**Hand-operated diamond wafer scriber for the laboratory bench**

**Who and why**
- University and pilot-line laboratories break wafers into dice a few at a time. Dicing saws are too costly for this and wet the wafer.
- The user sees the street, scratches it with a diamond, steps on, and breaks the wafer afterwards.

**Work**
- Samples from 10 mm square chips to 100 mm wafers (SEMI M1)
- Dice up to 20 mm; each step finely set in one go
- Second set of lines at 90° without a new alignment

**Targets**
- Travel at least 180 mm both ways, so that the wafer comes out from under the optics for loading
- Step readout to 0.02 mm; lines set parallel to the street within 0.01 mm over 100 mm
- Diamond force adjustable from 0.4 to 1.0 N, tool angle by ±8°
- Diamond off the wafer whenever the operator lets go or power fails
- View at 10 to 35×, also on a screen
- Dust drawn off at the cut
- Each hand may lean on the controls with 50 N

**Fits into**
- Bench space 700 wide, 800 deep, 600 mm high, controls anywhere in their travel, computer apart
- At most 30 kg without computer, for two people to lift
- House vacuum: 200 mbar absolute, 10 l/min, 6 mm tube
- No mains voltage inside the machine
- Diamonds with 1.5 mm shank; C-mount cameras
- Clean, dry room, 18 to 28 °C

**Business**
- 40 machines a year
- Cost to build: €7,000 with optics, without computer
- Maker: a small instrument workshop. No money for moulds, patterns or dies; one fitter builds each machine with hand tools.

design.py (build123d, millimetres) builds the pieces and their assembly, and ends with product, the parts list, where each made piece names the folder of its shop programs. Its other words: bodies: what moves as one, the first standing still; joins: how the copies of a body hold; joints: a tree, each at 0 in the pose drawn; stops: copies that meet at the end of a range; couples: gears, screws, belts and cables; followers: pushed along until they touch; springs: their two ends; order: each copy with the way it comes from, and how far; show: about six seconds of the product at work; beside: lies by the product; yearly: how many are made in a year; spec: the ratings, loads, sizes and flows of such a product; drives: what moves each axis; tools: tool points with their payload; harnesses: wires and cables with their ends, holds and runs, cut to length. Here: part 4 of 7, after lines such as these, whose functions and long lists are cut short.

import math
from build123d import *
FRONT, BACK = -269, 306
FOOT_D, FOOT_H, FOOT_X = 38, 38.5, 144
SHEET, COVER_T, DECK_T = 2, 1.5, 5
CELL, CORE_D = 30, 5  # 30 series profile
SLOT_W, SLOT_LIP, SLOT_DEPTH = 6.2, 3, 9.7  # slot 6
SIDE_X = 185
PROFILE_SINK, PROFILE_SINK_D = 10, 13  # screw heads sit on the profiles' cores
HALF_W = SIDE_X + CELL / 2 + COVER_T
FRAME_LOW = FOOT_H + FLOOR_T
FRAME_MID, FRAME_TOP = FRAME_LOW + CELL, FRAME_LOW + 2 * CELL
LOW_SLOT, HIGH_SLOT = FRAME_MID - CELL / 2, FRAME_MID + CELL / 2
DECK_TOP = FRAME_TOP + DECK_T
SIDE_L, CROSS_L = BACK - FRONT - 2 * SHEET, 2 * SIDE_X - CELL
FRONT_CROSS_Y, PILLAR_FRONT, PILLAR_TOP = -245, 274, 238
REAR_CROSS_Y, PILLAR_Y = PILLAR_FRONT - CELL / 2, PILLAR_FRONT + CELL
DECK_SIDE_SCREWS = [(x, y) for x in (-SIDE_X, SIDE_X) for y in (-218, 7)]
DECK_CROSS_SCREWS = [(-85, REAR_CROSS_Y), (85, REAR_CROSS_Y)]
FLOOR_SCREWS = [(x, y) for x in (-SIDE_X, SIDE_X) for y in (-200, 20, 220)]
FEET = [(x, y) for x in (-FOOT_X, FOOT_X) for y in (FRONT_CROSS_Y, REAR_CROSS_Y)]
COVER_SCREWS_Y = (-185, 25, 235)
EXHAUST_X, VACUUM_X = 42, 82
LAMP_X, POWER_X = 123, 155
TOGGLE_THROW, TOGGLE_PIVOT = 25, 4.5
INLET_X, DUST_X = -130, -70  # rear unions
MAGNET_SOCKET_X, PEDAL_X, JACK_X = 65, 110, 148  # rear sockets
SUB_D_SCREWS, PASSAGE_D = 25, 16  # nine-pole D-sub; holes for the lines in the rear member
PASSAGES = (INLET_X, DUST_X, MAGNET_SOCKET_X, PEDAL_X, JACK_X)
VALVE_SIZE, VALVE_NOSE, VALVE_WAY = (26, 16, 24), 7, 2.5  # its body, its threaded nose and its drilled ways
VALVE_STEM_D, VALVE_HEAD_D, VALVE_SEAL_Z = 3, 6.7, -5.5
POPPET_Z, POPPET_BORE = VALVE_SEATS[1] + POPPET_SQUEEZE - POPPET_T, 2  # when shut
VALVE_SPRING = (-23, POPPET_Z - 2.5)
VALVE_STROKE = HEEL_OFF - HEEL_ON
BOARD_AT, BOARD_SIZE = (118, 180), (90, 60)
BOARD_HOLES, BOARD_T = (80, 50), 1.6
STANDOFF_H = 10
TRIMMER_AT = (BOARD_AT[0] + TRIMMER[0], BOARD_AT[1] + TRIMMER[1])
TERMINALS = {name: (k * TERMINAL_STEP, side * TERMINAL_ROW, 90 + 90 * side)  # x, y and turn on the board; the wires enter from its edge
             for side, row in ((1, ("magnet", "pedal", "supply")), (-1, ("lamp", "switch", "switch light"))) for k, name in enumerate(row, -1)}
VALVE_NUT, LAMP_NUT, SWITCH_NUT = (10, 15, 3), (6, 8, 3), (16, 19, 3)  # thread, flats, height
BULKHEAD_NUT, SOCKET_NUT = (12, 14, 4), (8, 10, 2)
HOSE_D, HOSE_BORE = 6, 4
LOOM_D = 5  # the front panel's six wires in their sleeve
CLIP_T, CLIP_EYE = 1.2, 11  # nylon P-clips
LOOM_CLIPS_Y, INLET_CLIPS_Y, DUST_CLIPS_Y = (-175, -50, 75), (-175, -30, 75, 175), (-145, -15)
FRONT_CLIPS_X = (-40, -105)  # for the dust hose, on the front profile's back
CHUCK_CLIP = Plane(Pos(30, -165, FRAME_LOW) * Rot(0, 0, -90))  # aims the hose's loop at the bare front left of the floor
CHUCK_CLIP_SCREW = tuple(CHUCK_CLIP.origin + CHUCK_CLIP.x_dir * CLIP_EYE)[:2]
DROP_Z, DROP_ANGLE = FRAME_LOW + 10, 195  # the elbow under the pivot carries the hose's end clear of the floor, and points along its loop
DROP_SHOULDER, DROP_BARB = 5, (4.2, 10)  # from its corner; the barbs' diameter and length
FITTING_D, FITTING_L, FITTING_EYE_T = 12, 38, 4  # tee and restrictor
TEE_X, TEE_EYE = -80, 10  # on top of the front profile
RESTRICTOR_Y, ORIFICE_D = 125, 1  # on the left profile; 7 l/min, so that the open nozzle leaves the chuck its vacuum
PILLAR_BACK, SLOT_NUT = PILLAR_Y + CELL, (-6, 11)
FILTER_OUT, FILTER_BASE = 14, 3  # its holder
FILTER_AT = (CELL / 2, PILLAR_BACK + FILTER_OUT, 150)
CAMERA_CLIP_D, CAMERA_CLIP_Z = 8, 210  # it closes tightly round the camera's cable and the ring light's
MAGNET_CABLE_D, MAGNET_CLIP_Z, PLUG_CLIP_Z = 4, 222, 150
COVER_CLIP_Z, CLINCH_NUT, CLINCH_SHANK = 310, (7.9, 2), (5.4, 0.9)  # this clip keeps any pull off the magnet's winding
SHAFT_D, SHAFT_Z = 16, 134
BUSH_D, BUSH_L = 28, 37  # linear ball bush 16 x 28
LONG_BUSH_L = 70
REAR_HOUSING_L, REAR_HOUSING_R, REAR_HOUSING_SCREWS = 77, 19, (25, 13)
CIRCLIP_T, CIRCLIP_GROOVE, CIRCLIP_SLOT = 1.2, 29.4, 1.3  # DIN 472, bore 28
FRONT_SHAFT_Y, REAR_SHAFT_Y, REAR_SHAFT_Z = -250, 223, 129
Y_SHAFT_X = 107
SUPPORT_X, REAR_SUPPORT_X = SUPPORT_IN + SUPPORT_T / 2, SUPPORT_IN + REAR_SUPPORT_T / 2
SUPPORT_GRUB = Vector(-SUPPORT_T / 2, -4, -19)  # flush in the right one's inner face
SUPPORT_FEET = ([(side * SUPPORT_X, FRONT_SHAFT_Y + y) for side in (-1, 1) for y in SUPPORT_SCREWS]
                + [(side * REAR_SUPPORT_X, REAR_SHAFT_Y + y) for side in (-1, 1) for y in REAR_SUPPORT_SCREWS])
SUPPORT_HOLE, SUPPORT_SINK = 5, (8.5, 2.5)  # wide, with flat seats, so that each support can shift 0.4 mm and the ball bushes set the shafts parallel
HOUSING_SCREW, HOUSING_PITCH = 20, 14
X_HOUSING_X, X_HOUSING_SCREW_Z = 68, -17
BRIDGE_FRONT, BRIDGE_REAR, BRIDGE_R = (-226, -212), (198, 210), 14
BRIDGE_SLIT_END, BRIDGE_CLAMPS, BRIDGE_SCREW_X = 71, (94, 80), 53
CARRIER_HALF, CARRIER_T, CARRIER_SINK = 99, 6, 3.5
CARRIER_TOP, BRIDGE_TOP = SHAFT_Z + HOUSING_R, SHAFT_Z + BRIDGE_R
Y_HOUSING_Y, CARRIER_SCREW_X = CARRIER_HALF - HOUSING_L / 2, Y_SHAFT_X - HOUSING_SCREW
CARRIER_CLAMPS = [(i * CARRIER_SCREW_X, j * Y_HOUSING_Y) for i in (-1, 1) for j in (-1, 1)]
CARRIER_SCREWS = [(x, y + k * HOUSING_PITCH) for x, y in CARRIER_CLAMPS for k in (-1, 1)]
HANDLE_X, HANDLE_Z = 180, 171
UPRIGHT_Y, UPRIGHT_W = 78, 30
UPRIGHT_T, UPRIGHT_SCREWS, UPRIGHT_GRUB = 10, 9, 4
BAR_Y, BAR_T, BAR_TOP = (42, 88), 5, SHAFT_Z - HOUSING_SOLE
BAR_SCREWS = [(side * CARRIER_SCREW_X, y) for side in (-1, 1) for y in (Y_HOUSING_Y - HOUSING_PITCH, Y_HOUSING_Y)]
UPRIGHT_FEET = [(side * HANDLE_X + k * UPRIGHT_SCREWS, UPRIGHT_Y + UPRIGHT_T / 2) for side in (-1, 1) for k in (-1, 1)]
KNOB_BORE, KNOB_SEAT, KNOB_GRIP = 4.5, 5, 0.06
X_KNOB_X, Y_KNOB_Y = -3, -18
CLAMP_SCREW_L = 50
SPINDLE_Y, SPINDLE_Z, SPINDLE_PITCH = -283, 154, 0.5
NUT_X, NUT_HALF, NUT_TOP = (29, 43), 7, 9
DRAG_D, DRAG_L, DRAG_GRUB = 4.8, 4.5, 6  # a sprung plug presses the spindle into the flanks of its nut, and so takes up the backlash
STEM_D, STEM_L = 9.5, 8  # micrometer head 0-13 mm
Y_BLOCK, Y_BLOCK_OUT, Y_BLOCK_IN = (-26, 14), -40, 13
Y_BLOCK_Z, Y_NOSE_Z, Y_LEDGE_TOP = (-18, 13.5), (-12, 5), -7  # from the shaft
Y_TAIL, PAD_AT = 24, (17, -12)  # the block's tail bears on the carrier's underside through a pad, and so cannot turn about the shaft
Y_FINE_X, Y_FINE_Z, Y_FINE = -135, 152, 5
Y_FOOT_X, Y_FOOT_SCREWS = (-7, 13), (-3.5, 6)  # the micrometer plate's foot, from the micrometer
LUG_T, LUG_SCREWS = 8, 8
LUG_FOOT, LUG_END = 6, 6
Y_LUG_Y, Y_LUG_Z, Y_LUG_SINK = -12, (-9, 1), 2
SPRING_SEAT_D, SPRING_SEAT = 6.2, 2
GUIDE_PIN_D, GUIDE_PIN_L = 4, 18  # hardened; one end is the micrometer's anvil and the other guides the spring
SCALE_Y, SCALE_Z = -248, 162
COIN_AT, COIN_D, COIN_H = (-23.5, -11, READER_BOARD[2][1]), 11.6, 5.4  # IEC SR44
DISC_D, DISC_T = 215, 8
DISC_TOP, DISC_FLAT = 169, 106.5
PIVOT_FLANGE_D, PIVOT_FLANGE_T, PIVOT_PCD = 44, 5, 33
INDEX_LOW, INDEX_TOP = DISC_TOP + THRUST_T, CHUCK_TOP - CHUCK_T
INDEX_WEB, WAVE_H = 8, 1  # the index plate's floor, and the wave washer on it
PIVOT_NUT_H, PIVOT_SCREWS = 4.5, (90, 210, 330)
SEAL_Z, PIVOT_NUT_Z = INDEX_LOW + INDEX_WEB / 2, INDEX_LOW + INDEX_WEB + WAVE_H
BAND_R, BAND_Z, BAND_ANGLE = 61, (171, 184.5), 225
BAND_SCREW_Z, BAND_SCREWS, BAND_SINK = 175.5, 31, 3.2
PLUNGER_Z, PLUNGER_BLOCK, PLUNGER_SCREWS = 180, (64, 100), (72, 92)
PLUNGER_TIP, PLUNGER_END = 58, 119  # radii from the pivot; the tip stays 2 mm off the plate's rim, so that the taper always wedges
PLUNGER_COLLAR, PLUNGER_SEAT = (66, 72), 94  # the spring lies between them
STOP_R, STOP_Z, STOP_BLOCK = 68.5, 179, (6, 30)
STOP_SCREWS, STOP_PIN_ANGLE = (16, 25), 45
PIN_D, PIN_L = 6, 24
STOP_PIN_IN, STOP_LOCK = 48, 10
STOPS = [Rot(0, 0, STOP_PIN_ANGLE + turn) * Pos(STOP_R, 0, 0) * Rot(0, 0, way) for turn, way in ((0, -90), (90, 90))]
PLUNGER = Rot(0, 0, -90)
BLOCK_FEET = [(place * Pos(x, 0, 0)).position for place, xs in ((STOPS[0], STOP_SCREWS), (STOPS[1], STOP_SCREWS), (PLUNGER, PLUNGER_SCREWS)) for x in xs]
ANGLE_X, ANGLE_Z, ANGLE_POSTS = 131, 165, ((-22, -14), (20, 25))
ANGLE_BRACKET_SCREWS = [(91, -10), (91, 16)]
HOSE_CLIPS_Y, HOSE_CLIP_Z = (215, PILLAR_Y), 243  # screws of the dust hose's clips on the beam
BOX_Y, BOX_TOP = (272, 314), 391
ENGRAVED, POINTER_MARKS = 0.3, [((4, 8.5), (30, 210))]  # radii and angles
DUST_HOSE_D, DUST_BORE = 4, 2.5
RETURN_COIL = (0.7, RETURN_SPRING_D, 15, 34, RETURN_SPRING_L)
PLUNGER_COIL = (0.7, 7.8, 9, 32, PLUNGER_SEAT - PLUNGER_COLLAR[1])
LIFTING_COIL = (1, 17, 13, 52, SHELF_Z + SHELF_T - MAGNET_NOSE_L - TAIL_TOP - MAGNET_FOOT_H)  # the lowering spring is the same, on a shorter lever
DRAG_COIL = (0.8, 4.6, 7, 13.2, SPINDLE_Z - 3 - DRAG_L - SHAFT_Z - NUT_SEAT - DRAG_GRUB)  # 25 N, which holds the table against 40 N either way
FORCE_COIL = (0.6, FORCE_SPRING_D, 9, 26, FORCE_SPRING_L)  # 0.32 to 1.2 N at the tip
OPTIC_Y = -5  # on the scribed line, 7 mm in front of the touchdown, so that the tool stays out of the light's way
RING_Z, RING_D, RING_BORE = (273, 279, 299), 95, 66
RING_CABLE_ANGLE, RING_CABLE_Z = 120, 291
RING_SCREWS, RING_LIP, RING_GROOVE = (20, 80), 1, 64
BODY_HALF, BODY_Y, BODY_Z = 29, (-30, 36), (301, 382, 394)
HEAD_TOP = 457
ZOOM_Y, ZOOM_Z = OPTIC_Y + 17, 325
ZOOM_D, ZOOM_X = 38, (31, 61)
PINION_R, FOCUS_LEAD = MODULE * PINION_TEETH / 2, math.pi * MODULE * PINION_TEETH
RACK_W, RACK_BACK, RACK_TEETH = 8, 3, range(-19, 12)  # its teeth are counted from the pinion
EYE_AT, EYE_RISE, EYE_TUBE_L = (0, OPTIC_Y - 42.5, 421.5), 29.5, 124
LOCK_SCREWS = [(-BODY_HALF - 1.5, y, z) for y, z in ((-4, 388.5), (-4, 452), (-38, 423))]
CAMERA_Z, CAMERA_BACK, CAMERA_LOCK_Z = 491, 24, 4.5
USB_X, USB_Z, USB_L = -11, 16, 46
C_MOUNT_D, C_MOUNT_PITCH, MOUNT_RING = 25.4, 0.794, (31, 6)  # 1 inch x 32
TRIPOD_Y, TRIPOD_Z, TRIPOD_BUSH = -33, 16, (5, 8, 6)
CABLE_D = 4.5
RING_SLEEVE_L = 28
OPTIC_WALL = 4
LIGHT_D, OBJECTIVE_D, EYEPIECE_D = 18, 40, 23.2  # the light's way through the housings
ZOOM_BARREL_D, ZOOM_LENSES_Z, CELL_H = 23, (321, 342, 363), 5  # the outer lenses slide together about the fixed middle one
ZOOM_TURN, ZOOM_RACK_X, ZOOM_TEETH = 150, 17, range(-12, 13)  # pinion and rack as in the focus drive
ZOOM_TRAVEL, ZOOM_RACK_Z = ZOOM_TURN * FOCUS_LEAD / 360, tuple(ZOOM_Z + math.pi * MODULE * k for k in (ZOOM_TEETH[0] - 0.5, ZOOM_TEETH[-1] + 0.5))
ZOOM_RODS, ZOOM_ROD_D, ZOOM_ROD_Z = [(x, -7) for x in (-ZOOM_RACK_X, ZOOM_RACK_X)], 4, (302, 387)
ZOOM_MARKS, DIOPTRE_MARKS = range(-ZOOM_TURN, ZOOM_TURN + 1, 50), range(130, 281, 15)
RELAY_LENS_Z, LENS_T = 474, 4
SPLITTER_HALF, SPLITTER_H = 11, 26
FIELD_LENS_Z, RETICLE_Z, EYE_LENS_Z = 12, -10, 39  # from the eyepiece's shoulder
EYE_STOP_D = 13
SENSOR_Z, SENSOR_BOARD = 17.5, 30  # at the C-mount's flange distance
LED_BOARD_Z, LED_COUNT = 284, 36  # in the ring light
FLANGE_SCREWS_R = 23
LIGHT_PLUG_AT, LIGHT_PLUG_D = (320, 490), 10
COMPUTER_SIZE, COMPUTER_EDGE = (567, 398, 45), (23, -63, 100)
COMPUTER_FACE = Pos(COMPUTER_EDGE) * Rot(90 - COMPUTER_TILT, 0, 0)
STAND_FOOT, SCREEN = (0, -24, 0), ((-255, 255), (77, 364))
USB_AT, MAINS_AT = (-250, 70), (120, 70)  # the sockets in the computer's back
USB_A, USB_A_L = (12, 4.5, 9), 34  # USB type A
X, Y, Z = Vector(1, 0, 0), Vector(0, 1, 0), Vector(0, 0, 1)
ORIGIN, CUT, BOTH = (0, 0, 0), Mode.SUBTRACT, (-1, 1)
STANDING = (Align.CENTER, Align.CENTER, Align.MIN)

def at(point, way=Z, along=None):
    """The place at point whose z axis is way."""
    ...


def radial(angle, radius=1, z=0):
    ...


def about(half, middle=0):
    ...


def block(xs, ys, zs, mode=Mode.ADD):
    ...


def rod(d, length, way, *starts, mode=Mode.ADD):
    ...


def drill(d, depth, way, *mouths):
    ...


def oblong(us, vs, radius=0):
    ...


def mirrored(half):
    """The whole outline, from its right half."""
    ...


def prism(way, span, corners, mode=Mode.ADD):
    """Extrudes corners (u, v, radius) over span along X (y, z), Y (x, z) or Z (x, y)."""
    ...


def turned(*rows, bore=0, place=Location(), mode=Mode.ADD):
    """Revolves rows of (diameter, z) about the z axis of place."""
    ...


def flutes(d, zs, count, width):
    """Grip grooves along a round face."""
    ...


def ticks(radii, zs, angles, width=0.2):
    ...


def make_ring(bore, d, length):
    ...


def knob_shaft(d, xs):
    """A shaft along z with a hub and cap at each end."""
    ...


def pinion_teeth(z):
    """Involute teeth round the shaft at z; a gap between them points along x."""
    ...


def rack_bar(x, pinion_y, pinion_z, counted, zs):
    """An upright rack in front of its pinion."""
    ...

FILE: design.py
def make_zoom_shaft():
    with BuildPart() as shaft:
        knob_shaft(ZOOM_D, ZOOM_X)
        pinion_teeth(ZOOM_RACK_X)
    return shaft.part


def make_zoom_rack():
    with BuildPart() as rack:
        rack_bar(ZOOM_RACK_X, ZOOM_Y, ZOOM_Z, ZOOM_TEETH, ZOOM_RACK_Z)
    return rack.part


def make_grip(d, xs, marks=()):
    with BuildPart() as grip:
        turned((d - 2, xs[0]), (d, xs[0] + 1), (d, xs[1] - 0.7), (d - 1.4, xs[1]), bore=d - 8)
        drill(d - 3, 1, -Z, (0, 0, xs[1]))
        flutes(d, (xs[1] - 17, xs[1] - 2), 36, 1.2)
        if marks:
            ticks(about(ENGRAVED, d / 2), (xs[0] + 1.5, xs[0] + 5), marks, 0.5)
    return grip.part


def make_zoom_body():
    low, seam, top = BODY_Z
    with BuildPart() as body:
        for zs, inset in (((low, seam), 0), ((seam, seam + 0.5), 0.5), ((seam + 0.5, top), 0)):
            prism(Z, zs, mirrored([(BODY_HALF - inset, BODY_Y[0] + inset, 3), (BODY_HALF + 1.5 - inset, -2), (BODY_HALF + 1.5 - inset, BODY_Y[1], 3)]))
        turned((RING_BORE - 0.1, RING_Z[0] + 1), (RING_BORE - 0.1, low))  # objective mount for a 66 mm ring light
        turned((OBJECTIVE_D, RING_Z[0]), (OBJECTIVE_D, RING_Z[0] + 2 + LENS_T), (OBJECTIVE_D - 2, RING_Z[0] + 2 + LENS_T), (LIGHT_D, low), (LIGHT_D, top), mode=CUT)
        prism(Z, (low + OPTIC_WALL, seam + 2), oblong(about(BODY_HALF - OPTIC_WALL), (BODY_Y[0] + OPTIC_WALL, BODY_Y[1] - OPTIC_WALL), 3), CUT)
        drill(10.1, 2 * ZOOM_X[0], X, (-ZOOM_X[0], ZOOM_Y - OPTIC_Y, ZOOM_Z))
        block(about(ZOOM_BARREL_D / 2), (BODY_Y[0] + OPTIC_WALL, ZOOM_BARREL_D / 2), (ZOOM_LENSES_Z[1], ZOOM_LENSES_Z[1] + CELL_H))  # the fixed lens's cell
        drill(LIGHT_D, CELL_H, Z, (0, 0, ZOOM_LENSES_Z[1]))
        drill(ZOOM_ROD_D, ZOOM_ROD_Z[1] - ZOOM_ROD_Z[0], Z, *((x, y, ZOOM_ROD_Z[0]) for x, y in ZOOM_RODS))
        drill(RACK_W + 2, ZOOM_TRAVEL, -Z, (ZOOM_RACK_X, ZOOM_Y - OPTIC_Y - PINION_R - 1, low + OPTIC_WALL))  # the rack dips in here
        turned(*((RING_BORE, z) for z in about(2.5, RING_CABLE_Z)), bore=RING_GROOVE, mode=CUT)  # the ring light's screws hang in this groove
        drill(3, 8, X, LOCK_SCREWS[0])
    return body.part


def make_zoom_barrel():
    """Two lens cells on a spine, which slides on the right rod and carries the rack; two eyes on the left rod keep it from turning."""
    (low, _, high), (left, y) = ZOOM_LENSES_Z, ZOOM_RODS[0]
    with BuildPart() as barrel:
        block(about(RACK_W / 2, ZOOM_RACK_X), (y - ZOOM_ROD_D, ZOOM_Y - OPTIC_Y - PINION_R - RACK_BACK), (low, high + CELL_H))
        for z in (low, high):
            rod(ZOOM_BARREL_D, CELL_H, Z, (0, 0, z))
            prism(Z, (z, z + CELL_H), [(left - ZOOM_ROD_D, y - ZOOM_ROD_D, 3), (ZOOM_RACK_X, y - ZOOM_ROD_D), (ZOOM_RACK_X, 0), (left - ZOOM_ROD_D, 0, 3)])
        drill(LIGHT_D, high, Z, (0, 0, low))
        drill(ZOOM_ROD_D + 0.03, high, Z, *((*spot, low) for spot in ZOOM_RODS))
    return barrel.part


def make_lens(d):
    """Flat on top, and convex below."""
    with BuildPart() as lens:
        with BuildSketch(Plane.XZ):
            with BuildLine():
                Polyline((0, 0), (0, LENS_T), (d / 2, LENS_T), (d / 2, LENS_T / 2))
                TangentArc((0, 0), (d / 2, LENS_T / 2), tangent=(1, 0))
            make_face()
        revolve(axis=Axis.Z)
    return lens.part


def make_beam_splitter():
    """The cemented prism that shares the light between the camera above and the eyepiece."""
    foot = -SPLITTER_HALF - SPLITTER_H * math.tan(math.radians(EYE_RISE))
    with BuildPart() as splitter:
        prism(X, about(SPLITTER_HALF), [(SPLITTER_HALF, 0), (SPLITTER_HALF, SPLITTER_H), (-SPLITTER_HALF, SPLITTER_H), (foot, 0)])
    return splitter.part


def make_reticle():
    with BuildPart() as reticle:
        rod(LIGHT_D, 1.5, Z, ORIGIN)
        ticks(about(LIGHT_D / 2 - 1), (1.4, 1.5), (0, 90))  # the crosshair
    return reticle.part


def make_prism_head():
    eye, slope = Vector(EYE_AT) - Y * OPTIC_Y, math.tan(math.radians(EYE_RISE))
    chin, brow = ((eye.Y + (z - eye.Z) * slope, z) for z in (BODY_Z[2] + 5.5, HEAD_TOP))
    floor, roof = BODY_Z[2] + OPTIC_WALL, HEAD_TOP - OPTIC_WALL
    with BuildPart() as head:
        prism(X, about(BODY_HALF + 1.5), [(30, BODY_Z[2]), (30, HEAD_TOP, 1.5), (*brow, 1.5), (*chin, 1), (chin[0] + 7, BODY_Z[2] + 1), (BODY_Y[0], BODY_Z[2])])
        prism(X, about(BODY_HALF - 2 * OPTIC_WALL), [(30 - OPTIC_WALL, floor), (30 - OPTIC_WALL, roof), *((eye.Y + 2 * OPTIC_WALL + (z - eye.Z) * slope, z) for z in (roof, floor))], CUT)
        drill(LIGHT_D, HEAD_TOP, Z, ORIGIN)
        drill(EYEPIECE_D, 2 * OPTIC_WALL, Vector(0, 1, -slope), eye)
        drill(3, 8, X, *LOCK_SCREWS[1:])
    return head.part


def make_lock_screw():
    with BuildPart() as screw:
        turned((3, -6), (3, 0), (7, 0), (7, 3), (4.5, 3), (4.5, 6), (7, 6), (7, 14), (6, 14.5))
        flutes(7, (6, 14.5), 12, 0.8)
    return screw.part


def make_tube_flange():
    """Along the line of sight from the head's slanted face, as are the tube and the eyepiece."""
    with BuildPart() as flange:
        turned((50, 0), (50, 1), (53, 1), (53, 4), (51, 5), bore=EYEPIECE_D)
        for angle in (45, 135, 225, 315):  # sunk screw heads
            turned((4.2, 4.4), (4.2, 5), bore=3.4, place=Pos(radial(angle, FLANGE_SCREWS_R)), mode=CUT)
            ticks(about(1.9, FLANGE_SCREWS_R), (4.4, 5), [angle], 0.6)
    return flange.part


def make_eyepiece_tube():
    with BuildPart() as tube:
        turned((40, 5), (40, 55), (36, 60), (27, 60), (27, EYE_TUBE_L), bore=EYEPIECE_D)
    return tube.part


def make_eyepiece():
    with BuildPart() as eyepiece:
        turned((EYEPIECE_D, -15), (EYEPIECE_D, 0), (30, 0), (32, 1), (32, 14), (31, 14), (31, 15), (33, 15), (33, 29), (32, 29), (32, 30), (34, 30), (34, 44), (33, 45), bore=LIGHT_D)
        turned((LIGHT_D, EYE_LENS_Z), (LIGHT_D, EYE_LENS_Z + 1.5), bore=EYE_STOP_D)  # the eye lens's bezel
        turned((LIGHT_D - 2, EYE_LENS_Z + 1), (26, EYE_LENS_Z + 1), (31, 45), bore=LIGHT_D - 2, mode=CUT)
        ticks(about(ENGRAVED, 16.5), (15, 18), DIOPTRE_MARKS, 0.4)
    return eyepiece.part


def make_camera_port():
    with BuildPart() as port:
        turned((53, 0), (53, 1), (57, 1), (57, 6.5), (56, 7), bore=38)
    return port.part


def make_adapter_sleeve():
    return make_ring(30, 38, 11)


def make_camera_adapter():
    """z = 0 on the C-mount's face, as for its ring."""
    low, top = HEAD_TOP + 11 - CAMERA_Z, -MOUNT_RING[1]
    with BuildPart() as adapter:
        turned((47, low), (48, low + 0.5), (48, top - 0.5), (47, top), bore=LIGHT_D)
        drill(3, 2, -radial(205), radial(205, 24, -19))
    return adapter.part


def make_mount_ring():
    d, height = MOUNT_RING
    with BuildPart() as ring:
        turned((d, -height), (d, 0), (C_MOUNT_D, 0), (C_MOUNT_D, 4), bore=LIGHT_D)
    return ring.part


def make_camera():
    with BuildPart() as camera:
        turned((33, 0), (33, 3), (42, 7))
        prism(Z, (7, 21), mirrored([(17, -25), (22, -20), (22, 19), (17, 24)]))
        chamfer(camera.faces().sort_by(Axis.Z)[-1].edges(), 1.5)
        for side in BOTH:  # finger scoops in the sides, and ribs on the front corners
            drill(80, 14, Z, (side * 60.5, 2, 7))
            drill(1, 14, Z, *((side * (17 + k), k - 25, 7) for k in (1.25, 2.5, 3.75)))
        prism(X, about(11), oblong((TRIPOD_Y, -14), (8, 23), 1))  # tripod block
        rod(4, 6, -Y, (0, -15.5, CAMERA_LOCK_Z))  # the slotted screw that locks the mount
        block(about(0.3), (-21.5, -20.8), about(2, CAMERA_LOCK_Z), CUT)
        drill(*TRIPOD_BUSH[1:], Y, (0, TRIPOD_Y, TRIPOD_Z))
        drill(C_MOUNT_D, 5, Z, ORIGIN)  # C-mount, 1 inch x 32
        drill(LIGHT_D + 4, SENSOR_Z, Z, ORIGIN)
        block(about(SENSOR_BOARD / 2), about(SENSOR_BOARD / 2), (9, SENSOR_Z + 2), CUT)
        block(about(3.5, USB_X), (CAMERA_BACK - 6, CAMERA_BACK), about(1.5, USB_Z), CUT)
    return camera.part


def make_camera_sensor():
    """The chip under its board; z = 0 on its face."""
    with BuildPart() as sensor:
        block(about(SENSOR_BOARD / 2), about(SENSOR_BOARD / 2), (1, 2))
        block(about(6), about(6), (0, 1))
    return sensor.part


def make_light_plug():
    """Barrel plug 5.5 x 2.1, from the cable's end at z = 0."""
    with BuildPart() as plug:
        turned((6, 0), (7.5, 12), (LIGHT_PLUG_D, 13), (LIGHT_PLUG_D, 32), (5.5, 32), (5.5, 42))
        drill(2.1, 9, -Z, (0, 0, 42))
    return plug.part


def make_usb_plug():
    with BuildPart() as plug:
        block(about(3.5), (-6, 0), about(1.51))
        prism(Y, (0, 20), oblong(about(5.5), about(3.5), 2))
        turned((6.5, 20), (5, USB_L), place=at(ORIGIN, Y))
        for y in range(24, USB_L - 4, 4):  # ribs of the strain relief
            turned((7, y), (7, y + 1.5), bore=CABLE_D, place=at(ORIGIN, Y), mode=CUT)
    return plug.part


def make_ring_light():
    low, step, top = RING_Z
    with BuildPart() as ring:
        turned((RING_D - 7, low), (RING_D - 7, step), (RING_D, step), (RING_D, top), bore=RING_BORE)
        fillet([level.sort_by(SortBy.RADIUS)[-1] for level in ring.edges().filter_by(GeomType.CIRCLE).group_by(Axis.Z)], 1.5)
        turned((RING_D - 13, low), (RING_D - 13, low + RING_LIP), (RING_D - 11, low + RING_LIP), (RING_D - 11, low + RING_LIP + 2), bore=RING_BORE + 4, mode=CUT)
        turned((RING_D - 12, low + RING_LIP), (RING_D - 12, LED_BOARD_Z + BOARD_T), bore=RING_BORE + 4, mode=CUT)
        turned((9, RING_D / 2 - 3), (7.5, RING_D / 2 + RING_SLEEVE_L - 3), (CABLE_D + 1, RING_D / 2 + RING_SLEEVE_L), place=at((0, 0, RING_CABLE_Z), radial(RING_CABLE_ANGLE)))
        for angle in RING_SCREWS:
            drill(4, RING_D / 2, radial(angle), (0, 0, RING_CABLE_Z))
    return ring.part


def make_ring_board():
    """Its lamps hang from z = 0."""
    inner, outer = RING_BORE + 4, RING_D - 12
    with BuildPart() as board:
        turned((outer, 0), (outer, BOARD_T), bore=inner)
        rod(5, 7, -Z, *(radial(360 * k / LED_COUNT, (inner + outer) / 4) for k in range(LED_COUNT)))
    return board.part


def make_ring_diffuser():
    return make_ring(RING_BORE + 4, RING_D - 11, 2)


def make_cable_tie():
    with BuildPart() as tie:
        with BuildSketch():
            SlotCenterToCenter(CABLE_D, CABLE_D + 2, rotation=90)
            with Locations((0, -CABLE_D - 2)):
                Rectangle(4.5, 4)
            SlotCenterToCenter(CABLE_D, CABLE_D, rotation=90, mode=CUT)
        extrude(amount=1.5, both=True)
    return tie.part


# ---- Computer, as bought
def make_computer_stand():
    with BuildPart() as stand:
        turned((270, 0), (275, 3), (275, 7), (268, 10), (80, 14), place=Pos(STAND_FOOT))
        rod(72, 215, Z, ORIGIN)
        with Locations(COMPUTER_FACE):  # cut to the case's back
            Box(200, 600, 2 * COMPUTER_SIZE[2], align=(Align.CENTER, Align.MIN, Align.CENTER), mode=CUT)
        prism(X, about(40), [(-37, 58), (5, 100), (-37, 100)], CUT)  # cable scoop
    return stand.part


def make_computer_case():
    """Its face is z = 0, and its lower edge y = 0."""
    width, height, depth = COMPUTER_SIZE
    with BuildPart() as case:
        prism(Z, (-depth, 0), oblong(about(width / 2), (0, height), 7))
        chamfer(case.faces().sort_by(Axis.Z)[0].edges(), 5)
        block(*SCREEN, (-3, 0), CUT)
        drill(7, 1, -Z, (0, height - 16, 0))  # camera
        drill(4, 1, -Z, *((width / 2 - 12, y, 0) for y in (26, 50)))  # power and drive lamps
        for x in about(width / 2 - 40):  # buffers under its lower edge
            prism(Y, (-2.5, 0), oblong(about(10, x), (-14, -3), 2))
        with Locations((*USB_AT, -depth)):
            Box(*USB_A, align=STANDING, mode=CUT)
        prism(Z, (-depth, 16 - depth), [(MAINS_AT[0] + u, MAINS_AT[1] + v) for u, v in mirrored([(12, -8), (12, 3), (7, 8)])], CUT)  # mains inlet, IEC 60320 C14
        for u, v in ((-7, -2), (0, 2), (7, -2)):
            block(about(1, MAINS_AT[0] + u), about(2, MAINS_AT[1] + v), (4 - depth, 16 - depth))
        with Locations((0, height - 45, -depth)), GridLocations(12, 0, 40, 1):  # vents
            Box(4, 40, 2, align=STANDING, mode=CUT)
    return case.part


def make_computer_plug():
    """USB type A; it points up from the socket's mouth at z = 0."""
    with BuildPart() as plug:
        Box(USB_A[0], USB_A[1] + 0.02, USB_A[2], align=STANDING)
        prism(Z, (-22, 0), oblong(about(8), about(4), 2))
        turned((5, -USB_A_L), (6.5, -22))
    return plug.part


def make_computer_screen():
    with BuildPart() as screen:
        block(*((low + 1, high - 1) for low, high in SCREEN), (-3, -1))
    return screen.part


# ---- Coil springs
def coil(wire, outer, coils, free, fitted):
    return make_ring(outer - 2 * wire, outer, fitted)


def make_return_spring():
    return coil(*RETURN_COIL)


def make_plunger_spring():
    return coil(*PLUNGER_COIL)


def make_lifting_spring():
    return coil(*LIFTING_COIL)

def make_drag_spring():
    return coil(*DRAG_COIL)


def make_force_spring():
    return coil(*FORCE_COIL)


# ---- Where each copy stands, on which body, and in which order it goes in
PLACES, BODIES, SCREWS, HOLDS = {}, {"frame": []}, {}, {}
CLIP_BORES = {"Small cable clip": DUST_HOSE_D, "Loom clip": LOOM_D, "Cable clip": HOSE_D, "Large cable clip": CAMERA_CLIP_D}
SCREW_NAMES = {"ISO4762": "Cap screw", "ISO7380": "Button screw", "ISO10642": "Countersunk screw", "ISO4026": "Grub screw"}
CAP, BUTTON, SUNK, GRUB = SCREW_NAMES


def place(piece, body, *places):
    """Enters copies of a piece, and gives their names."""
    known = PLACES.setdefault(piece, [])
    names = [f"{piece}-{len(known) + k + 1}" for k in range(len(places))]
    known.extend(places)
    BODIES.setdefault(body, []).extend(names)
    return names


def step(way, travel, *names):
    return {"put": [name for some in names for name in some], "from": list(way), "travel": travel}


def fit(piece, body, way, travel, *places):
    return step(way, travel, place(piece, body, *places))


def screw(standard, size, length, body, way, *seats):
    """Screws that go in from way. A seat lies under the head, or at a grub screw's tip."""
    piece = f"{SCREW_NAMES[standard]} M{size}x{length}"
    SCREWS[piece] = {"bought": f"{standard} M{size}x{length}", "finish": "stainless steel"}
    return fit(piece, body, way, length + 12, *(at(Vector(seat) + way * length * (standard == GRUB), way) for seat in seats))


def slot_nuts(size, out, along, travel, *spots):
    """Nuts slid along a slot to these spots on the profile's face."""
    return fit(f"Slot nut M{size}", "frame", along, travel, *(at(Vector(spot) - out * SLOT_LIP, out, along) for spot in spots))


def micrometer(body, thimble, shoulder, way):
    seat = at(shoulder, way, Z if way == Y else -X)
    return step(-way, 30, place("Micrometer sleeve", body, seat), place("Micrometer thimble", thimble, seat))


def anvil(body, middle, way):
    """The pin that is pushed through a lug into the return spring, and its grub screw."""
    return (fit("Dowel pin 4x18", body, -Y, 38, at(middle - Y * LUG_T / 2, Y)),
            screw(GRUB, 3, 4, body, way, middle - Y * SPRING_SEAT / 2 + way * GUIDE_PIN_D / 2))


def bearing(outer, inner, face, way):
    return step(way, 10, place("Bearing outer ring", outer, at(face, -way)), place("Bearing inner ring", inner, at(face, -way)))


def held_bush(piece, length, middle, way):
    """A ball bush that slides into its housing from way, and its two circlips."""
    return (fit(piece, "x table", way, length + 15, at(middle - way * length / 2, way)),
            *(fit("Circlip", "x table", way * side, 10, at(middle + way * side * (length / 2 + CIRCLIP_SLOT - CIRCLIP_T), way * side, Z.cross(way * side))) for side in BOTH))


def group(name, way, travel, *steps):
    """Built aside, then brought in as one."""
    return {"group": name, "steps": list(steps)}, step(way, travel, ["@" + name])


def clip_band(hold, piece, seat):
    """A P-clip on the plane seat, entered as a hold of the line that it is put round."""
    band = fit(piece, "frame", seat.z_dir, 20, seat.location)
    copy, middle = band["put"][0], seat.origin + seat.z_dir * (CLIP_T + CLIP_BORES[piece] / 2)
    HOLDS[hold] = {"by": copy, "at": list(middle), "along": list(seat.y_dir), "after": copy}
    return band


def p_clip(hold, piece, seat):
    """A P-clip with its washer and screw."""
    eye = seat.from_local_coords((CLIP_EYE, 0, 2 * CLIP_T))
    return (clip_band(hold, piece, seat), fit("Washer M4", "frame", seat.z_dir, 20, at(eye, seat.z_dir)),
            screw(BUTTON, 4, 10, "frame", seat.z_dir, eye + seat.z_dir * 0.8))


def clip_row(hold, piece, seats):
    """P-clips along one line; their holds are numbered in turn."""
    return [some for k, seat in enumerate(seats, 1) for some in p_clip(f"{hold} {k}", piece, seat)]


def fitting_eye(seat):
    """Where the eye of the tee or the restrictor lies on its profile."""
    return seat.from_local_coords((-TEE_EYE, 0, -FITTING_D / 2))


def front(x, out=0):
    return at((x, FRONT - out, HIGH_SLOT), -Y, X)


def rear(x, out=0):
    return at((x, BACK + out, FRAME_MID), Y, X)


def toggle_valve(x, name, on):
    """Panel and nut pass along the leaning lever first."""
    lever, stem = front(x, TOGGLE_PIVOT) * Rot(-TOGGLE_THROW if on else TOGGLE_THROW, 0, 0), front(x, -VALVE_STROKE * on)
    slant = Plane(lever).z_dir * 16
    unit = (place("Toggle valve", "frame", front(x)) + place("Toggle lever", f"{name} lever", lever) + place("Valve stem", f"{name} stem", stem)
            + place("Valve poppet", f"{name} stem", stem * Pos(0, 0, POPPET_Z)) + place("Valve seal", "frame", front(x, VALVE_SEAL_Z))
            + place(f"{name.capitalize()} valve spring", "frame", front(x, VALVE_SPRING[0])))
    return ({"put": unit, "path": [[0, VALVE_NOSE + SHEET + 0.2, 0], list(-slant)]},
            {"put": place("Valve nut", "frame", front(x)), "path": [[0, -VALVE_NOSE - 0.2, 0], list(slant)]})


BOARD_POSTS = [(x, y) for x in about(BOARD_HOLES[0] / 2, BOARD_AT[0]) for y in about(BOARD_HOLES[1] / 2, BOARD_AT[1])]
BOARD_Z = FRAME_LOW + STANDOFF_H
TERMINAL_PLACES = {name: Pos(*BOARD_AT, BOARD_Z + BOARD_T) * Pos(x, y) * Rot(0, 0, turn) for name, (x, y, turn) in TERMINALS.items()}
PILLAR_BOLTS = [(x, z) for x in about(CELL / 2) for z in (LOW_SLOT, HIGH_SLOT)]
PANEL_SCREWS = [(x, z) for x in about(SIDE_X) for z in (LOW_SLOT, HIGH_SLOT)]
CAMERA_CLIP = Plane((-CELL, PILLAR_Y + CELL / 2 - CLIP_EYE, CAMERA_CLIP_Z), Y, -X)
COVER_CLIP = Plane((CELL / 2 + CLIP_EYE, BOX_Y[1] + SHEET, COVER_CLIP_Z), -X, Y)
MAGNET_CLIP = Plane((CELL / 2 + CLIP_EYE, PILLAR_BACK, MAGNET_CLIP_Z), -X, Y)
PLUG_CLIP = Plane((CELL, PILLAR_Y + CELL / 2 + CLIP_EYE, PLUG_CLIP_Z), -Y, X)
HOSE_CLIPS = [Plane((CELL, y, HOSE_CLIP_Z + CLIP_EYE), -Z, X) for y in HOSE_CLIPS_Y]
INLET_CLIPS = [Plane((-CROSS_L / 2, y, LOW_SLOT + CLIP_EYE), -Z, X) for y in INLET_CLIPS_Y]
DUST_CLIPS = [Plane((-CROSS_L / 2, y, HIGH_SLOT - CLIP_EYE), Z, X) for y in DUST_CLIPS_Y]
FRONT_CLIPS = [Plane((x, FRONT_CROSS_Y + CELL / 2, LOW_SLOT + CLIP_EYE), -Z, Y) for x in FRONT_CLIPS_X]
LOOM_CLIPS = [Plane((CROSS_L / 2, y, HIGH_SLOT - CLIP_EYE), Z, -X) for y in LOOM_CLIPS_Y]
TEE = Plane((TEE_X, FRONT_CROSS_Y + TEE_EYE, FRAME_MID + FITTING_D / 2), Y, Z)
RESTRICTOR = Plane((FITTING_D / 2 - CROSS_L / 2, RESTRICTOR_Y, HIGH_SLOT - TEE_EYE), -Z, X)
FILTER = Vector(FILTER_AT)

BASE_STEPS = [
    fit("Rear profile", "frame", Z, 70, Pos(0, REAR_CROSS_Y, FRAME_MID)),
    slot_nuts(5, Z, X, CROSS_L, *((x, y, FRAME_TOP) for x, y in DECK_CROSS_SCREWS)),
    slot_nuts(6, -Z, X, CROSS_L, *((x, y, FRAME_LOW) for x, y in FEET if y > 0)),
    fit("Sleeve grommet", "frame", -Y, 40, *(at((x, REAR_CROSS_Y - CELL / 2, FRAME_MID), Y) for x in PASSAGES)),
    *group("pillar", Y, 70,
           fit("Pillar", "frame", Z, 70, Pos(0, PILLAR_Y, FRAME_LOW)),
           slot_nuts(5, -Y, Z, PILLAR_TOP, *((x, PILLAR_FRONT, z) for x, z in PILLAR_BOLTS)),
           *(slot_nuts(5, X * side, Z, PILLAR_TOP, (side * CELL, PILLAR_Y + CELL / 2, FRAME_MID)) for side in BOTH)),
    fit("Washer M5", "frame", -Y, 20, *(at((x, REAR_CROSS_Y - CELL / 2 + PROFILE_SINK, z), -Y) for x, z in PILLAR_BOLTS)),
    screw(CAP, 5, 30, "frame", -Y, *((x, REAR_CROSS_Y - CELL / 2 + PROFILE_SINK - 1, z) for x, z in PILLAR_BOLTS)),
    *(fit("Side profile", "frame", X * side, 40, Pos(side * SIDE_X, FRONT + SHEET, FRAME_MID) * Rot(0, 90 + side * 90, 0)) for side in BOTH),
    *(slot_nuts(3, X * side, Y, SIDE_L, *((side * (HALF_W - COVER_T), y, LOW_SLOT) for y in COVER_SCREWS_Y)) for side in BOTH),
    slot_nuts(4, X, Y, SIDE_L, *(seat.origin + seat.x_dir * CLIP_EYE for seat in INLET_CLIPS + DUST_CLIPS)),
    slot_nuts(3, X, Y, SIDE_L, fitting_eye(RESTRICTOR)),
    slot_nuts(4, -X, Y, SIDE_L, *(seat.origin + seat.x_dir * CLIP_EYE for seat in LOOM_CLIPS)),
    *group("front member", Z, 70,
           fit("Front profile", "frame", Z, 70, Pos(0, FRONT_CROSS_Y, LOW_SLOT)),
           slot_nuts(3, Z, X, CROSS_L, fitting_eye(TEE)),
           slot_nuts(4, Y, X, CROSS_L, *(seat.origin + seat.x_dir * CLIP_EYE for seat in FRONT_CLIPS)),
           slot_nuts(6, -Z, X, CROSS_L, *((x, y, FRAME_LOW) for x, y in FEET if y < 0))),
    *(screw(CAP, 6, 35, "frame", X * side, *((side * (SIDE_X + CELL / 2 - PROFILE_SINK), y, z) for y, z in ((FRONT_CROSS_Y, LOW_SLOT), (REAR_CROSS_Y, LOW_SLOT), (REAR_CROSS_Y, HIGH_SLOT))))
      for side in BOTH),
    slot_nuts(5, Z, Y, SIDE_L, *((x, y, FRAME_TOP) for x, y in DECK_SIDE_SCREWS)),
    slot_nuts(5, -Z, Y, SIDE_L, *((x, y, FRAME_LOW) for x, y in FLOOR_SCREWS)),
    fit("Floor", "frame", -Z, 20, Pos(0, 0, FOOT_H)),
    screw(BUTTON, 5, 10, "frame", -Z, *((x, y, FOOT_H) for x, y in FLOOR_SCREWS)),
    fit("Foot", "frame", -Z, 20, *(Pos(x, y, 0) for x, y in FEET)),
    fit("Standoff", "frame", Z, 70, *(Pos(x, y, FRAME_LOW) for x, y in BOARD_POSTS)),
    screw(BUTTON, 3, 6, "frame", -Z, *((x, y, FOOT_H) for x, y in BOARD_POSTS)),
    *group("driver board", Z, 70,
           fit("Driver board", "frame", Z, 20, Pos(*BOARD_AT, BOARD_Z)),
           fit("Terminal block", "frame", Z, 20, *TERMINAL_PLACES.values())),
    screw(BUTTON, 3, 6, "frame", Z, *((x, y, BOARD_Z + BOARD_T) for x, y in BOARD_POSTS)),
    fit("Hose tee", "frame", Z, 40, TEE.location),
    fit("Restrictor", "frame", X, 20, RESTRICTOR.location),
    *(screw(BUTTON, 3, 12, "frame", seat.z_dir, fitting_eye(seat) + seat.z_dir * FITTING_EYE_T) for seat in (TEE, RESTRICTOR)),
    *(fit("Side cover", "frame", X * side, 20, Pos(side * (HALF_W - COVER_T / 2), 0, FRAME_MID)) for side in BOTH),
    *(screw(BUTTON, 3, 10, "frame", X * side, *((side * HALF_W, y, LOW_SLOT) for y in COVER_SCREWS_Y)) for side in BOTH),
    *group("front panel", -Y, 60,
           fit("Front panel", "frame", -Y, 20, Pos(0, FRONT, FRAME_MID)),
           *toggle_valve(EXHAUST_X, "exhaust", on=True),
           *toggle_valve(VACUUM_X, "vacuum", on=False),
           fit("Lamp", "frame", -Y, 20, front(LAMP_X)),
           fit("Lamp nut", "frame", Y, 20, front(LAMP_X, -SHEET - LAMP_NUT[2])),
           step(-Y, 40, place("Power switch", "frame", front(POWER_X)), place("Power button", "power button", front(POWER_X))),
           fit("Switch nut", "frame", Y, 40, front(POWER_X, -SHEET - SWITCH_NUT[2]))),
    screw(BUTTON, 6, 12, "frame", -Y, *((x, FRONT, z) for x, z in PANEL_SCREWS)),
    *group("vacuum panel", Y, 60,
           fit("Vacuum panel", "frame", Y, 20, Pos(0, BACK - SHEET, FRAME_MID)),
           fit("Bulkhead union", "frame", Y, 30, rear(INLET_X), rear(DUST_X)),
           fit("Bulkhead nut", "frame", -Y, 30, *(rear(x, -SHEET - BULKHEAD_NUT[2]) for x in (INLET_X, DUST_X)))),
    *group("socket panel", Y, 60,
           fit("Socket panel", "frame", Y, 20, Pos(0, BACK - SHEET, FRAME_MID)),
           fit("Supply socket", "frame", Y, 30, rear(JACK_X)),
           fit("Socket nut", "frame", -Y, 30, rear(JACK_X, -SHEET - SOCKET_NUT[2])),
           fit("Magnet socket", "frame", -Y, 30, rear(MAGNET_SOCKET_X)),
           fit("Pedal socket", "frame", -Y, 30, rear(PEDAL_X)),
           fit("Screw lock", "frame", Y, 20, *(rear(u) for x in (MAGNET_SOCKET_X, PEDAL_X) for u in about(SUB_D_SCREWS / 2, x)))),
    screw(BUTTON, 6, 12, "frame", Y, *((x, BACK, z) for x, z in PANEL_SCREWS)),
    *(screw(BUTTON, 5, 10, "frame", X * side, (side * (CELL + SHEET), PILLAR_Y + CELL / 2, FRAME_MID)) for side in BOTH),
    # Wires and hoses are laid in the open base; each clip is put round its line, and then screwed down
    *clip_row("loom clip", "Loom clip", LOOM_CLIPS),
    clip_band("chuck clip", "Cable clip", CHUCK_CLIP),
    screw(BUTTON, 4, 10, "frame", -Z, (*CHUCK_CLIP_SCREW, FOOT_H)),
    fit("Washer M4", "frame", Z, 20, Pos(*CHUCK_CLIP_SCREW, FRAME_LOW + 2 * CLIP_T)),
    fit("Nut M4", "frame", Z, 20, Pos(*CHUCK_CLIP_SCREW, FRAME_LOW + 2 * CLIP_T + 0.8)),
    *clip_row("inlet clip", "Cable clip", INLET_CLIPS),
    *clip_row("dust clip", "Cable clip", FRONT_CLIPS + DUST_CLIPS),
]

Y_HOUSINGS = [Pos(side * Y_SHAFT_X, y, SHAFT_Z) * Rot(0, 0, 90 + side * 90) for side in BOTH for y in about(Y_HOUSING_Y)]
PIVOT_LOW = CARRIER_TOP - CARRIER_T - PIVOT_FLANGE_T
STOP_AXES = [Plane(Pos(0, 0, STOP_Z) * stop) for stop in STOPS]
Y_SPRING = Vector(Y_FINE_X, Y_LUG_Y + LUG_T / 2 - SPRING_SEAT, Y_FINE_Z)
ANGLE_SPRING = Vector(ANGLE_X, LUG_T / 2 - SPRING_SEAT, ANGLE_Z)
X_CLAMP_TIP, Y_CLAMP_TIP = Vector(X_KNOB_X, FRONT_SHAFT_Y - SHAFT_D / 2, SHAFT_Z), Vector(-Y_SHAFT_X - SHAFT_D / 2, Y_KNOB_Y, SHAFT_Z)
SPINDLE, SPINDLE_GRUB_WAY = Vector(0, SPINDLE_Y, SPINDLE_Z), Vector(0, -1, 1).normalized()
DRAG = SPINDLE + Vector(sum(NUT_X) / 2, 0, -3)
DRAG_SPRING = DRAG - Z * (DRAG_L + DRAG_COIL[-1])
SCALE = Pos(0, SCALE_Y, SCALE_Z)
COIN = SCALE * Pos(COIN_AT)

Y_TABLE_STEPS = [
    fit("Carrier", "y table", Z, 20, Pos(0, 0, CARRIER_TOP)),
    fit("Y housing", "y table", -Z, 20, *Y_HOUSINGS),
    screw(CAP, 4, 10, "y table", Z, *((x, y, CARRIER_TOP - CARRIER_SINK) for x, y in CARRIER_SCREWS)),
    *(fit("Ball bush", "y table", Y * math.copysign(1, seat.position.Y), 50, at(seat.position - Y * BUSH_L / 2, Y)) for seat in Y_HOUSINGS),
    fit("Washer M5", "y table", Z, 20, *(Pos(x, y, CARRIER_TOP - CARRIER_T) for x, y in CARRIER_CLAMPS)),
    screw(CAP, 5, 30, "y table", Z, *((x, y, CARRIER_TOP - CARRIER_T + 1) for x, y in CARRIER_CLAMPS)),
    fit("Y lug", "y table", -X, 20, Pos(-Y_SHAFT_X, Y_LUG_Y, CARRIER_TOP)),
    screw(CAP, 3, 10, "y table", -X, *((Y_LUG_SINK - Y_SHAFT_X - LUG_FOOT, y, CARRIER_TOP - CARRIER_T / 2) for y in about(LUG_SCREWS, Y_LUG_Y))),
    fit("Angle bracket", "y table", -Z, 40, Pos(ANGLE_X, 0, ANGLE_Z)),
    screw(CAP, 4, 10, "y table", Z, *((x, y, CARRIER_TOP - CARRIER_SINK) for x, y in ANGLE_BRACKET_SCREWS)),
    fit("Hollow pivot", "y table", -Z, 50, Pos(0, 0, CARRIER_TOP - CARRIER_T)),
    screw(BUTTON, 4, 10, "y table", -Z, *(radial(angle, PIVOT_PCD / 2, PIVOT_LOW) for angle in PIVOT_SCREWS)),
    fit("Push-in fitting", "y table", -Z, 20, at((0, 0, PIVOT_LOW), -Z)),
    fit("Thrust washer", "y table", Z, 40, Pos(0, 0, CARRIER_TOP)),
    *group("angle disc", Z, 50,
           fit("Angle disc", "disc", Z, 20, Pos(0, 0, DISC_TOP)),
           fit("Pivot bush", "disc", Z, 20, Pos(0, 0, DISC_TOP - INDEX_WEB)),
           fit("Angle lug", "disc", X, 20, Pos(DISC_FLAT, 0, ANGLE_Z)),
           screw(CAP, 3, 12, "disc", X, *((DISC_FLAT + LUG_FOOT, y, ANGLE_Z) for y in about(LUG_SCREWS))),
           fit("Stop block", "disc", Z, 20, *(axis.location for axis in STOP_AXES)),
           fit("Plunger block", "disc", Z, 20, Pos(0, 0, PLUNGER_Z) * PLUNGER),
           screw(CAP, 3, 10, "disc", -Z, *(foot + Z * (DISC_TOP - DISC_T + 3) for foot in BLOCK_FEET)),
           *(screw(GRUB, 5, 25, "disc", axis.x_dir, axis.from_local_coords((PIN_D / 2, 0, 0))) for axis in STOP_AXES),
           *(screw(GRUB, 3, 4, "disc", axis.y_dir, axis.from_local_coords((STOP_LOCK, 2.5, 0))) for axis in STOP_AXES),
           fit("Plunger spring", "disc", Y, 40, at((0, -PLUNGER_COLLAR[1], PLUNGER_Z), -Y)),
           fit("Index plunger", "plunger", Y, 60, at((0, 0, PLUNGER_Z), -Y)),
           fit("Knob", "plunger", -Y, 20, at((0, KNOB_SEAT - PLUNGER_END, PLUNGER_Z), -Y))),
    fit("Return spring", "y table", Z, 20, at(ANGLE_SPRING, Y)),
    *anvil("disc", Vector(ANGLE_X, 0, ANGLE_Z), X),
    micrometer("y table", "angle thimble", (ANGLE_X, ANGLE_POSTS[0][0], ANGLE_Z), Y),
    screw(GRUB, 3, 4, "y table", Z, (ANGLE_X, sum(ANGLE_POSTS[0]) / 2, ANGLE_Z + STEM_D / 2)),
    fit("Thrust washer", "disc", Z, 40, Pos(0, 0, DISC_TOP)),
    fit("Pivot seal", "y table", Z, 20, Pos(0, 0, SEAL_Z)),
    *group("index plate", Z, 40,
           fit("Index plate", "index plate", Z, 20, Pos(0, 0, INDEX_LOW)),
           fit("Pivot bush", "index plate", Z, 20, Pos(0, 0, INDEX_LOW)),
           fit("Centring ring", "index plate", Z, 20, Pos(0, 0, INDEX_TOP)),
           fit("Dowel pin 6x24", "index plate", radial(STOP_PIN_ANGLE), 20, at(radial(STOP_PIN_ANGLE, STOP_PIN_IN, STOP_Z), radial(STOP_PIN_ANGLE))),
           fit("Index band", "index plate", radial(BAND_ANGLE), 20, Pos(0, 0, BAND_Z[0]) * Rot(0, 0, BAND_ANGLE)),
           *(screw(CAP, 3, 8, "index plate", radial(angle), radial(angle, BAND_R - BAND_SINK, BAND_SCREW_Z)) for angle in about(BAND_SCREWS, BAND_ANGLE))),
    fit("Wave washer", "y table", Z, 20, Pos(0, 0, PIVOT_NUT_Z - WAVE_H)),
    fit("Pivot nut", "y table", Z, 20, Pos(0, 0, PIVOT_NUT_Z)),
    fit("X plate", "x table", -Z, 50, Pos(0, 0, BRIDGE_TOP)),
    *group("handles", -Z, 90,
           fit("Handle bar", "y table", Z, 20, Pos(0, 0, BAR_TOP)),
           fit("Upright", "y table", Z, 20, *(Pos(x, UPRIGHT_Y, HANDLE_Z) for x in about(HANDLE_X))),
           screw(SUNK, 4, 12, "y table", -Z, *((x, y, BAR_TOP - BAR_T) for x, y in UPRIGHT_FEET)),
           fit("Handle", "y table", -Y, 20, *(at((x, UPRIGHT_Y, HANDLE_Z), -Y) for x in about(HANDLE_X))),
           screw(SUNK, 6, 20, "y table", Y, *((x, UPRIGHT_Y + UPRIGHT_T, HANDLE_Z) for x in about(HANDLE_X))),
           screw(GRUB, 3, 8, "y table", Z, *((x, UPRIGHT_Y + UPRIGHT_GRUB, HANDLE_Z + 3) for x in about(HANDLE_X)))),
    screw(SUNK, 5, 12, "y table", -Z, *((x, y, BAR_TOP - BAR_T) for x, y in BAR_SCREWS)),
]

# The guide is built on the loose deck. The front supports are tightened once their shaft is in; each rear one
# with the table run to its end, so that the ball bushes place the rear shaft.
DECK_STEPS = [
    fit("Deck", "frame", Z, 20, Pos(0, 0, FRAME_TOP)),
    fit("Left support", "frame", Z, 20, Pos(-SUPPORT_X, FRONT_SHAFT_Y, SHAFT_Z)),
    fit("Right support", "frame", Z, 20, Pos(SUPPORT_X, FRONT_SHAFT_Y, SHAFT_Z)),
    screw(GRUB, 3, 4, "frame", -X, SUPPORT_GRUB + (SUPPORT_X + 4, FRONT_SHAFT_Y, SHAFT_Z)),  # with thread locker
    fit("Rear support", "frame", Z, 20, *(Pos(x, REAR_SHAFT_Y, REAR_SHAFT_Z) for x in about(REAR_SUPPORT_X))),
    screw(BUTTON, 4, 10, "frame", -Z, *((x, y, FRAME_TOP + SUPPORT_SINK[1]) for x, y in SUPPORT_FEET)),
    *group("stage", Z, 150,
           *Y_TABLE_STEPS,
           *group("y clamp", -Z, 60,
                  fit("Y clamp block", "y clamp block", Z, 20, Pos(-Y_SHAFT_X, 0, SHAFT_Z)),
                  fit("Glide pad", "y clamp block", Z, 20, Pos(-Y_SHAFT_X, 0, SHAFT_Z) * Pos(*PAD_AT, Y_BLOCK_Z[1]))),
           fit("Y shaft", "x table", -Y, 330, *(at((x, (BRIDGE_FRONT[0] + BRIDGE_REAR[1]) / 2, SHAFT_Z), Y) for x in about(Y_SHAFT_X))),
           fit("Return spring", "y clamp block", Z, 20, at(Y_SPRING, Y)),
           *anvil("y table", Vector(Y_FINE_X, Y_LUG_Y, Y_FINE_Z), -X),
           *group("y micrometer", -X, 35,
                  fit("Micrometer plate", "y clamp block", -Y, 10, Pos(Y_FINE_X, Y_BLOCK[0] - STEM_L, Y_FINE_Z)),
                  micrometer("y clamp block", "y thimble", (Y_FINE_X, Y_BLOCK[0] - STEM_L, Y_FINE_Z), Y),
                  screw(GRUB, 3, 4, "y clamp block", Z, (Y_FINE_X, Y_BLOCK[0] - STEM_L / 2, Y_FINE_Z + STEM_D / 2))),
           screw(CAP, 3, 16, "y clamp block", -Z, *((Y_FINE_X + x, Y_BLOCK[0] - STEM_L / 2, SHAFT_Z + Y_BLOCK_Z[0]) for x in Y_FOOT_SCREWS)),
           fit("Clamp screw", "y clamp screw", -X, 40, at(Y_CLAMP_TIP, -X)),
           fit("Knob", "y clamp screw", -X, 10, at(Y_CLAMP_TIP - X * (CLAMP_SCREW_L - KNOB_SEAT), -X)),
           *group("front bridge", -Y, 30,
                  fit("Front bridge", "x table", Z, 20, Pos(0, BRIDGE_FRONT[0], SHAFT_Z)),
                  fit("X housing", "x table", -Y, 20, *(Pos(x, FRONT_SHAFT_Y, SHAFT_Z) for x in about(X_HOUSING_X))),
                  screw(CAP, 4, 16, "x table", Y, *((x, BRIDGE_FRONT[1] - 4.5, SHAFT_Z + X_HOUSING_SCREW_Z) for side in BOTH for x in about(HOUSING_PITCH, side * X_HOUSING_X))),
                  *(some for side in BOTH for some in held_bush("Ball bush", BUSH_L, Vector(side * X_HOUSING_X, FRONT_SHAFT_Y, SHAFT_Z), X * side))),
           *group("rear bridge", Y, 40,
                  fit("Rear bridge", "x table", Z, 20, Pos(0, BRIDGE_REAR[0], SHAFT_Z)),
                  *group("rear housing", Y, 40,
                         fit("Rear housing", "x table", Z, 20, Pos(0, REAR_SHAFT_Y, REAR_SHAFT_Z)),
                         *held_bush("Long ball bush", LONG_BUSH_L, Vector(0, REAR_SHAFT_Y, REAR_SHAFT_Z), X)),
                  screw(SUNK, 4, 12, "x table", -Y, *((x, BRIDGE_REAR[0], z) for x in about(REAR_HOUSING_SCREWS[0]) for z in about(REAR_HOUSING_SCREWS[1], REAR_SHAFT_Z)))),
           screw(CAP, 4, 16, "x table", Z, *((side * x, sum(ys) / 2, BRIDGE_TOP - 4) for side in BOTH for x in (BRIDGE_SCREW_X, *BRIDGE_CLAMPS) for ys in (BRIDGE_FRONT, BRIDGE_REAR)))),
    fit("X clamp block", "x clamp block", -Y, 60, Pos(0, FRONT_SHAFT_Y, SHAFT_Z)),
    fit("X shaft", "frame", -X, 410, at((0, FRONT_SHAFT_Y, SHAFT_Z), X), at((0, REAR_SHAFT_Y, REAR_SHAFT_Z), X)),
    screw(GRUB, 5, 8, "frame", Y, *((x, FRONT_SHAFT_Y + SHAFT_D / 2, SHAFT_Z) for x in about(SUPPORT_X))),
    screw(GRUB, 4, 4, "frame", Y, *((x, REAR_SHAFT_Y + SHAFT_D / 2, REAR_SHAFT_Z) for x in about(REAR_SUPPORT_X))),
    *group("drop tube", -Z, 30,  # it reaches through the deck's window, so that no hose comes near an edge
           fit("Drop elbow", "y table", -Z, 20, Pos(0, 0, DROP_Z) * Rot(0, 0, DROP_ANGLE)),
           fit("Drop tube", "y table", Z, 20, Pos(0, 0, DROP_Z + DROP_SHOULDER))),
]

STAGE_STEPS = [
    *group("deck", Z, 160, *DECK_STEPS),
    *({"put": screw(SUNK, 5, 12, "frame", Z, (x, y, DECK_TOP))["put"], "path": [[0, 0, 15], [math.copysign(40, x), 0, 0]]} for x, y in DECK_SIDE_SCREWS),  # under the handles
    screw(SUNK, 5, 12, "frame", Z, *((x, y, DECK_TOP) for x, y in DECK_CROSS_SCREWS)),
    fit("Hole plug", "frame", Z, 15, Pos(*TRIMMER_AT, FRAME_TOP)),
    fit("Slot cover", "frame", -Y, 20, *(Pos(x, PILLAR_FRONT, DECK_TOP) for x in about(CELL / 2))),
    slot_nuts(4, Y, Z, PILLAR_TOP, FILTER - Y * FILTER_OUT),
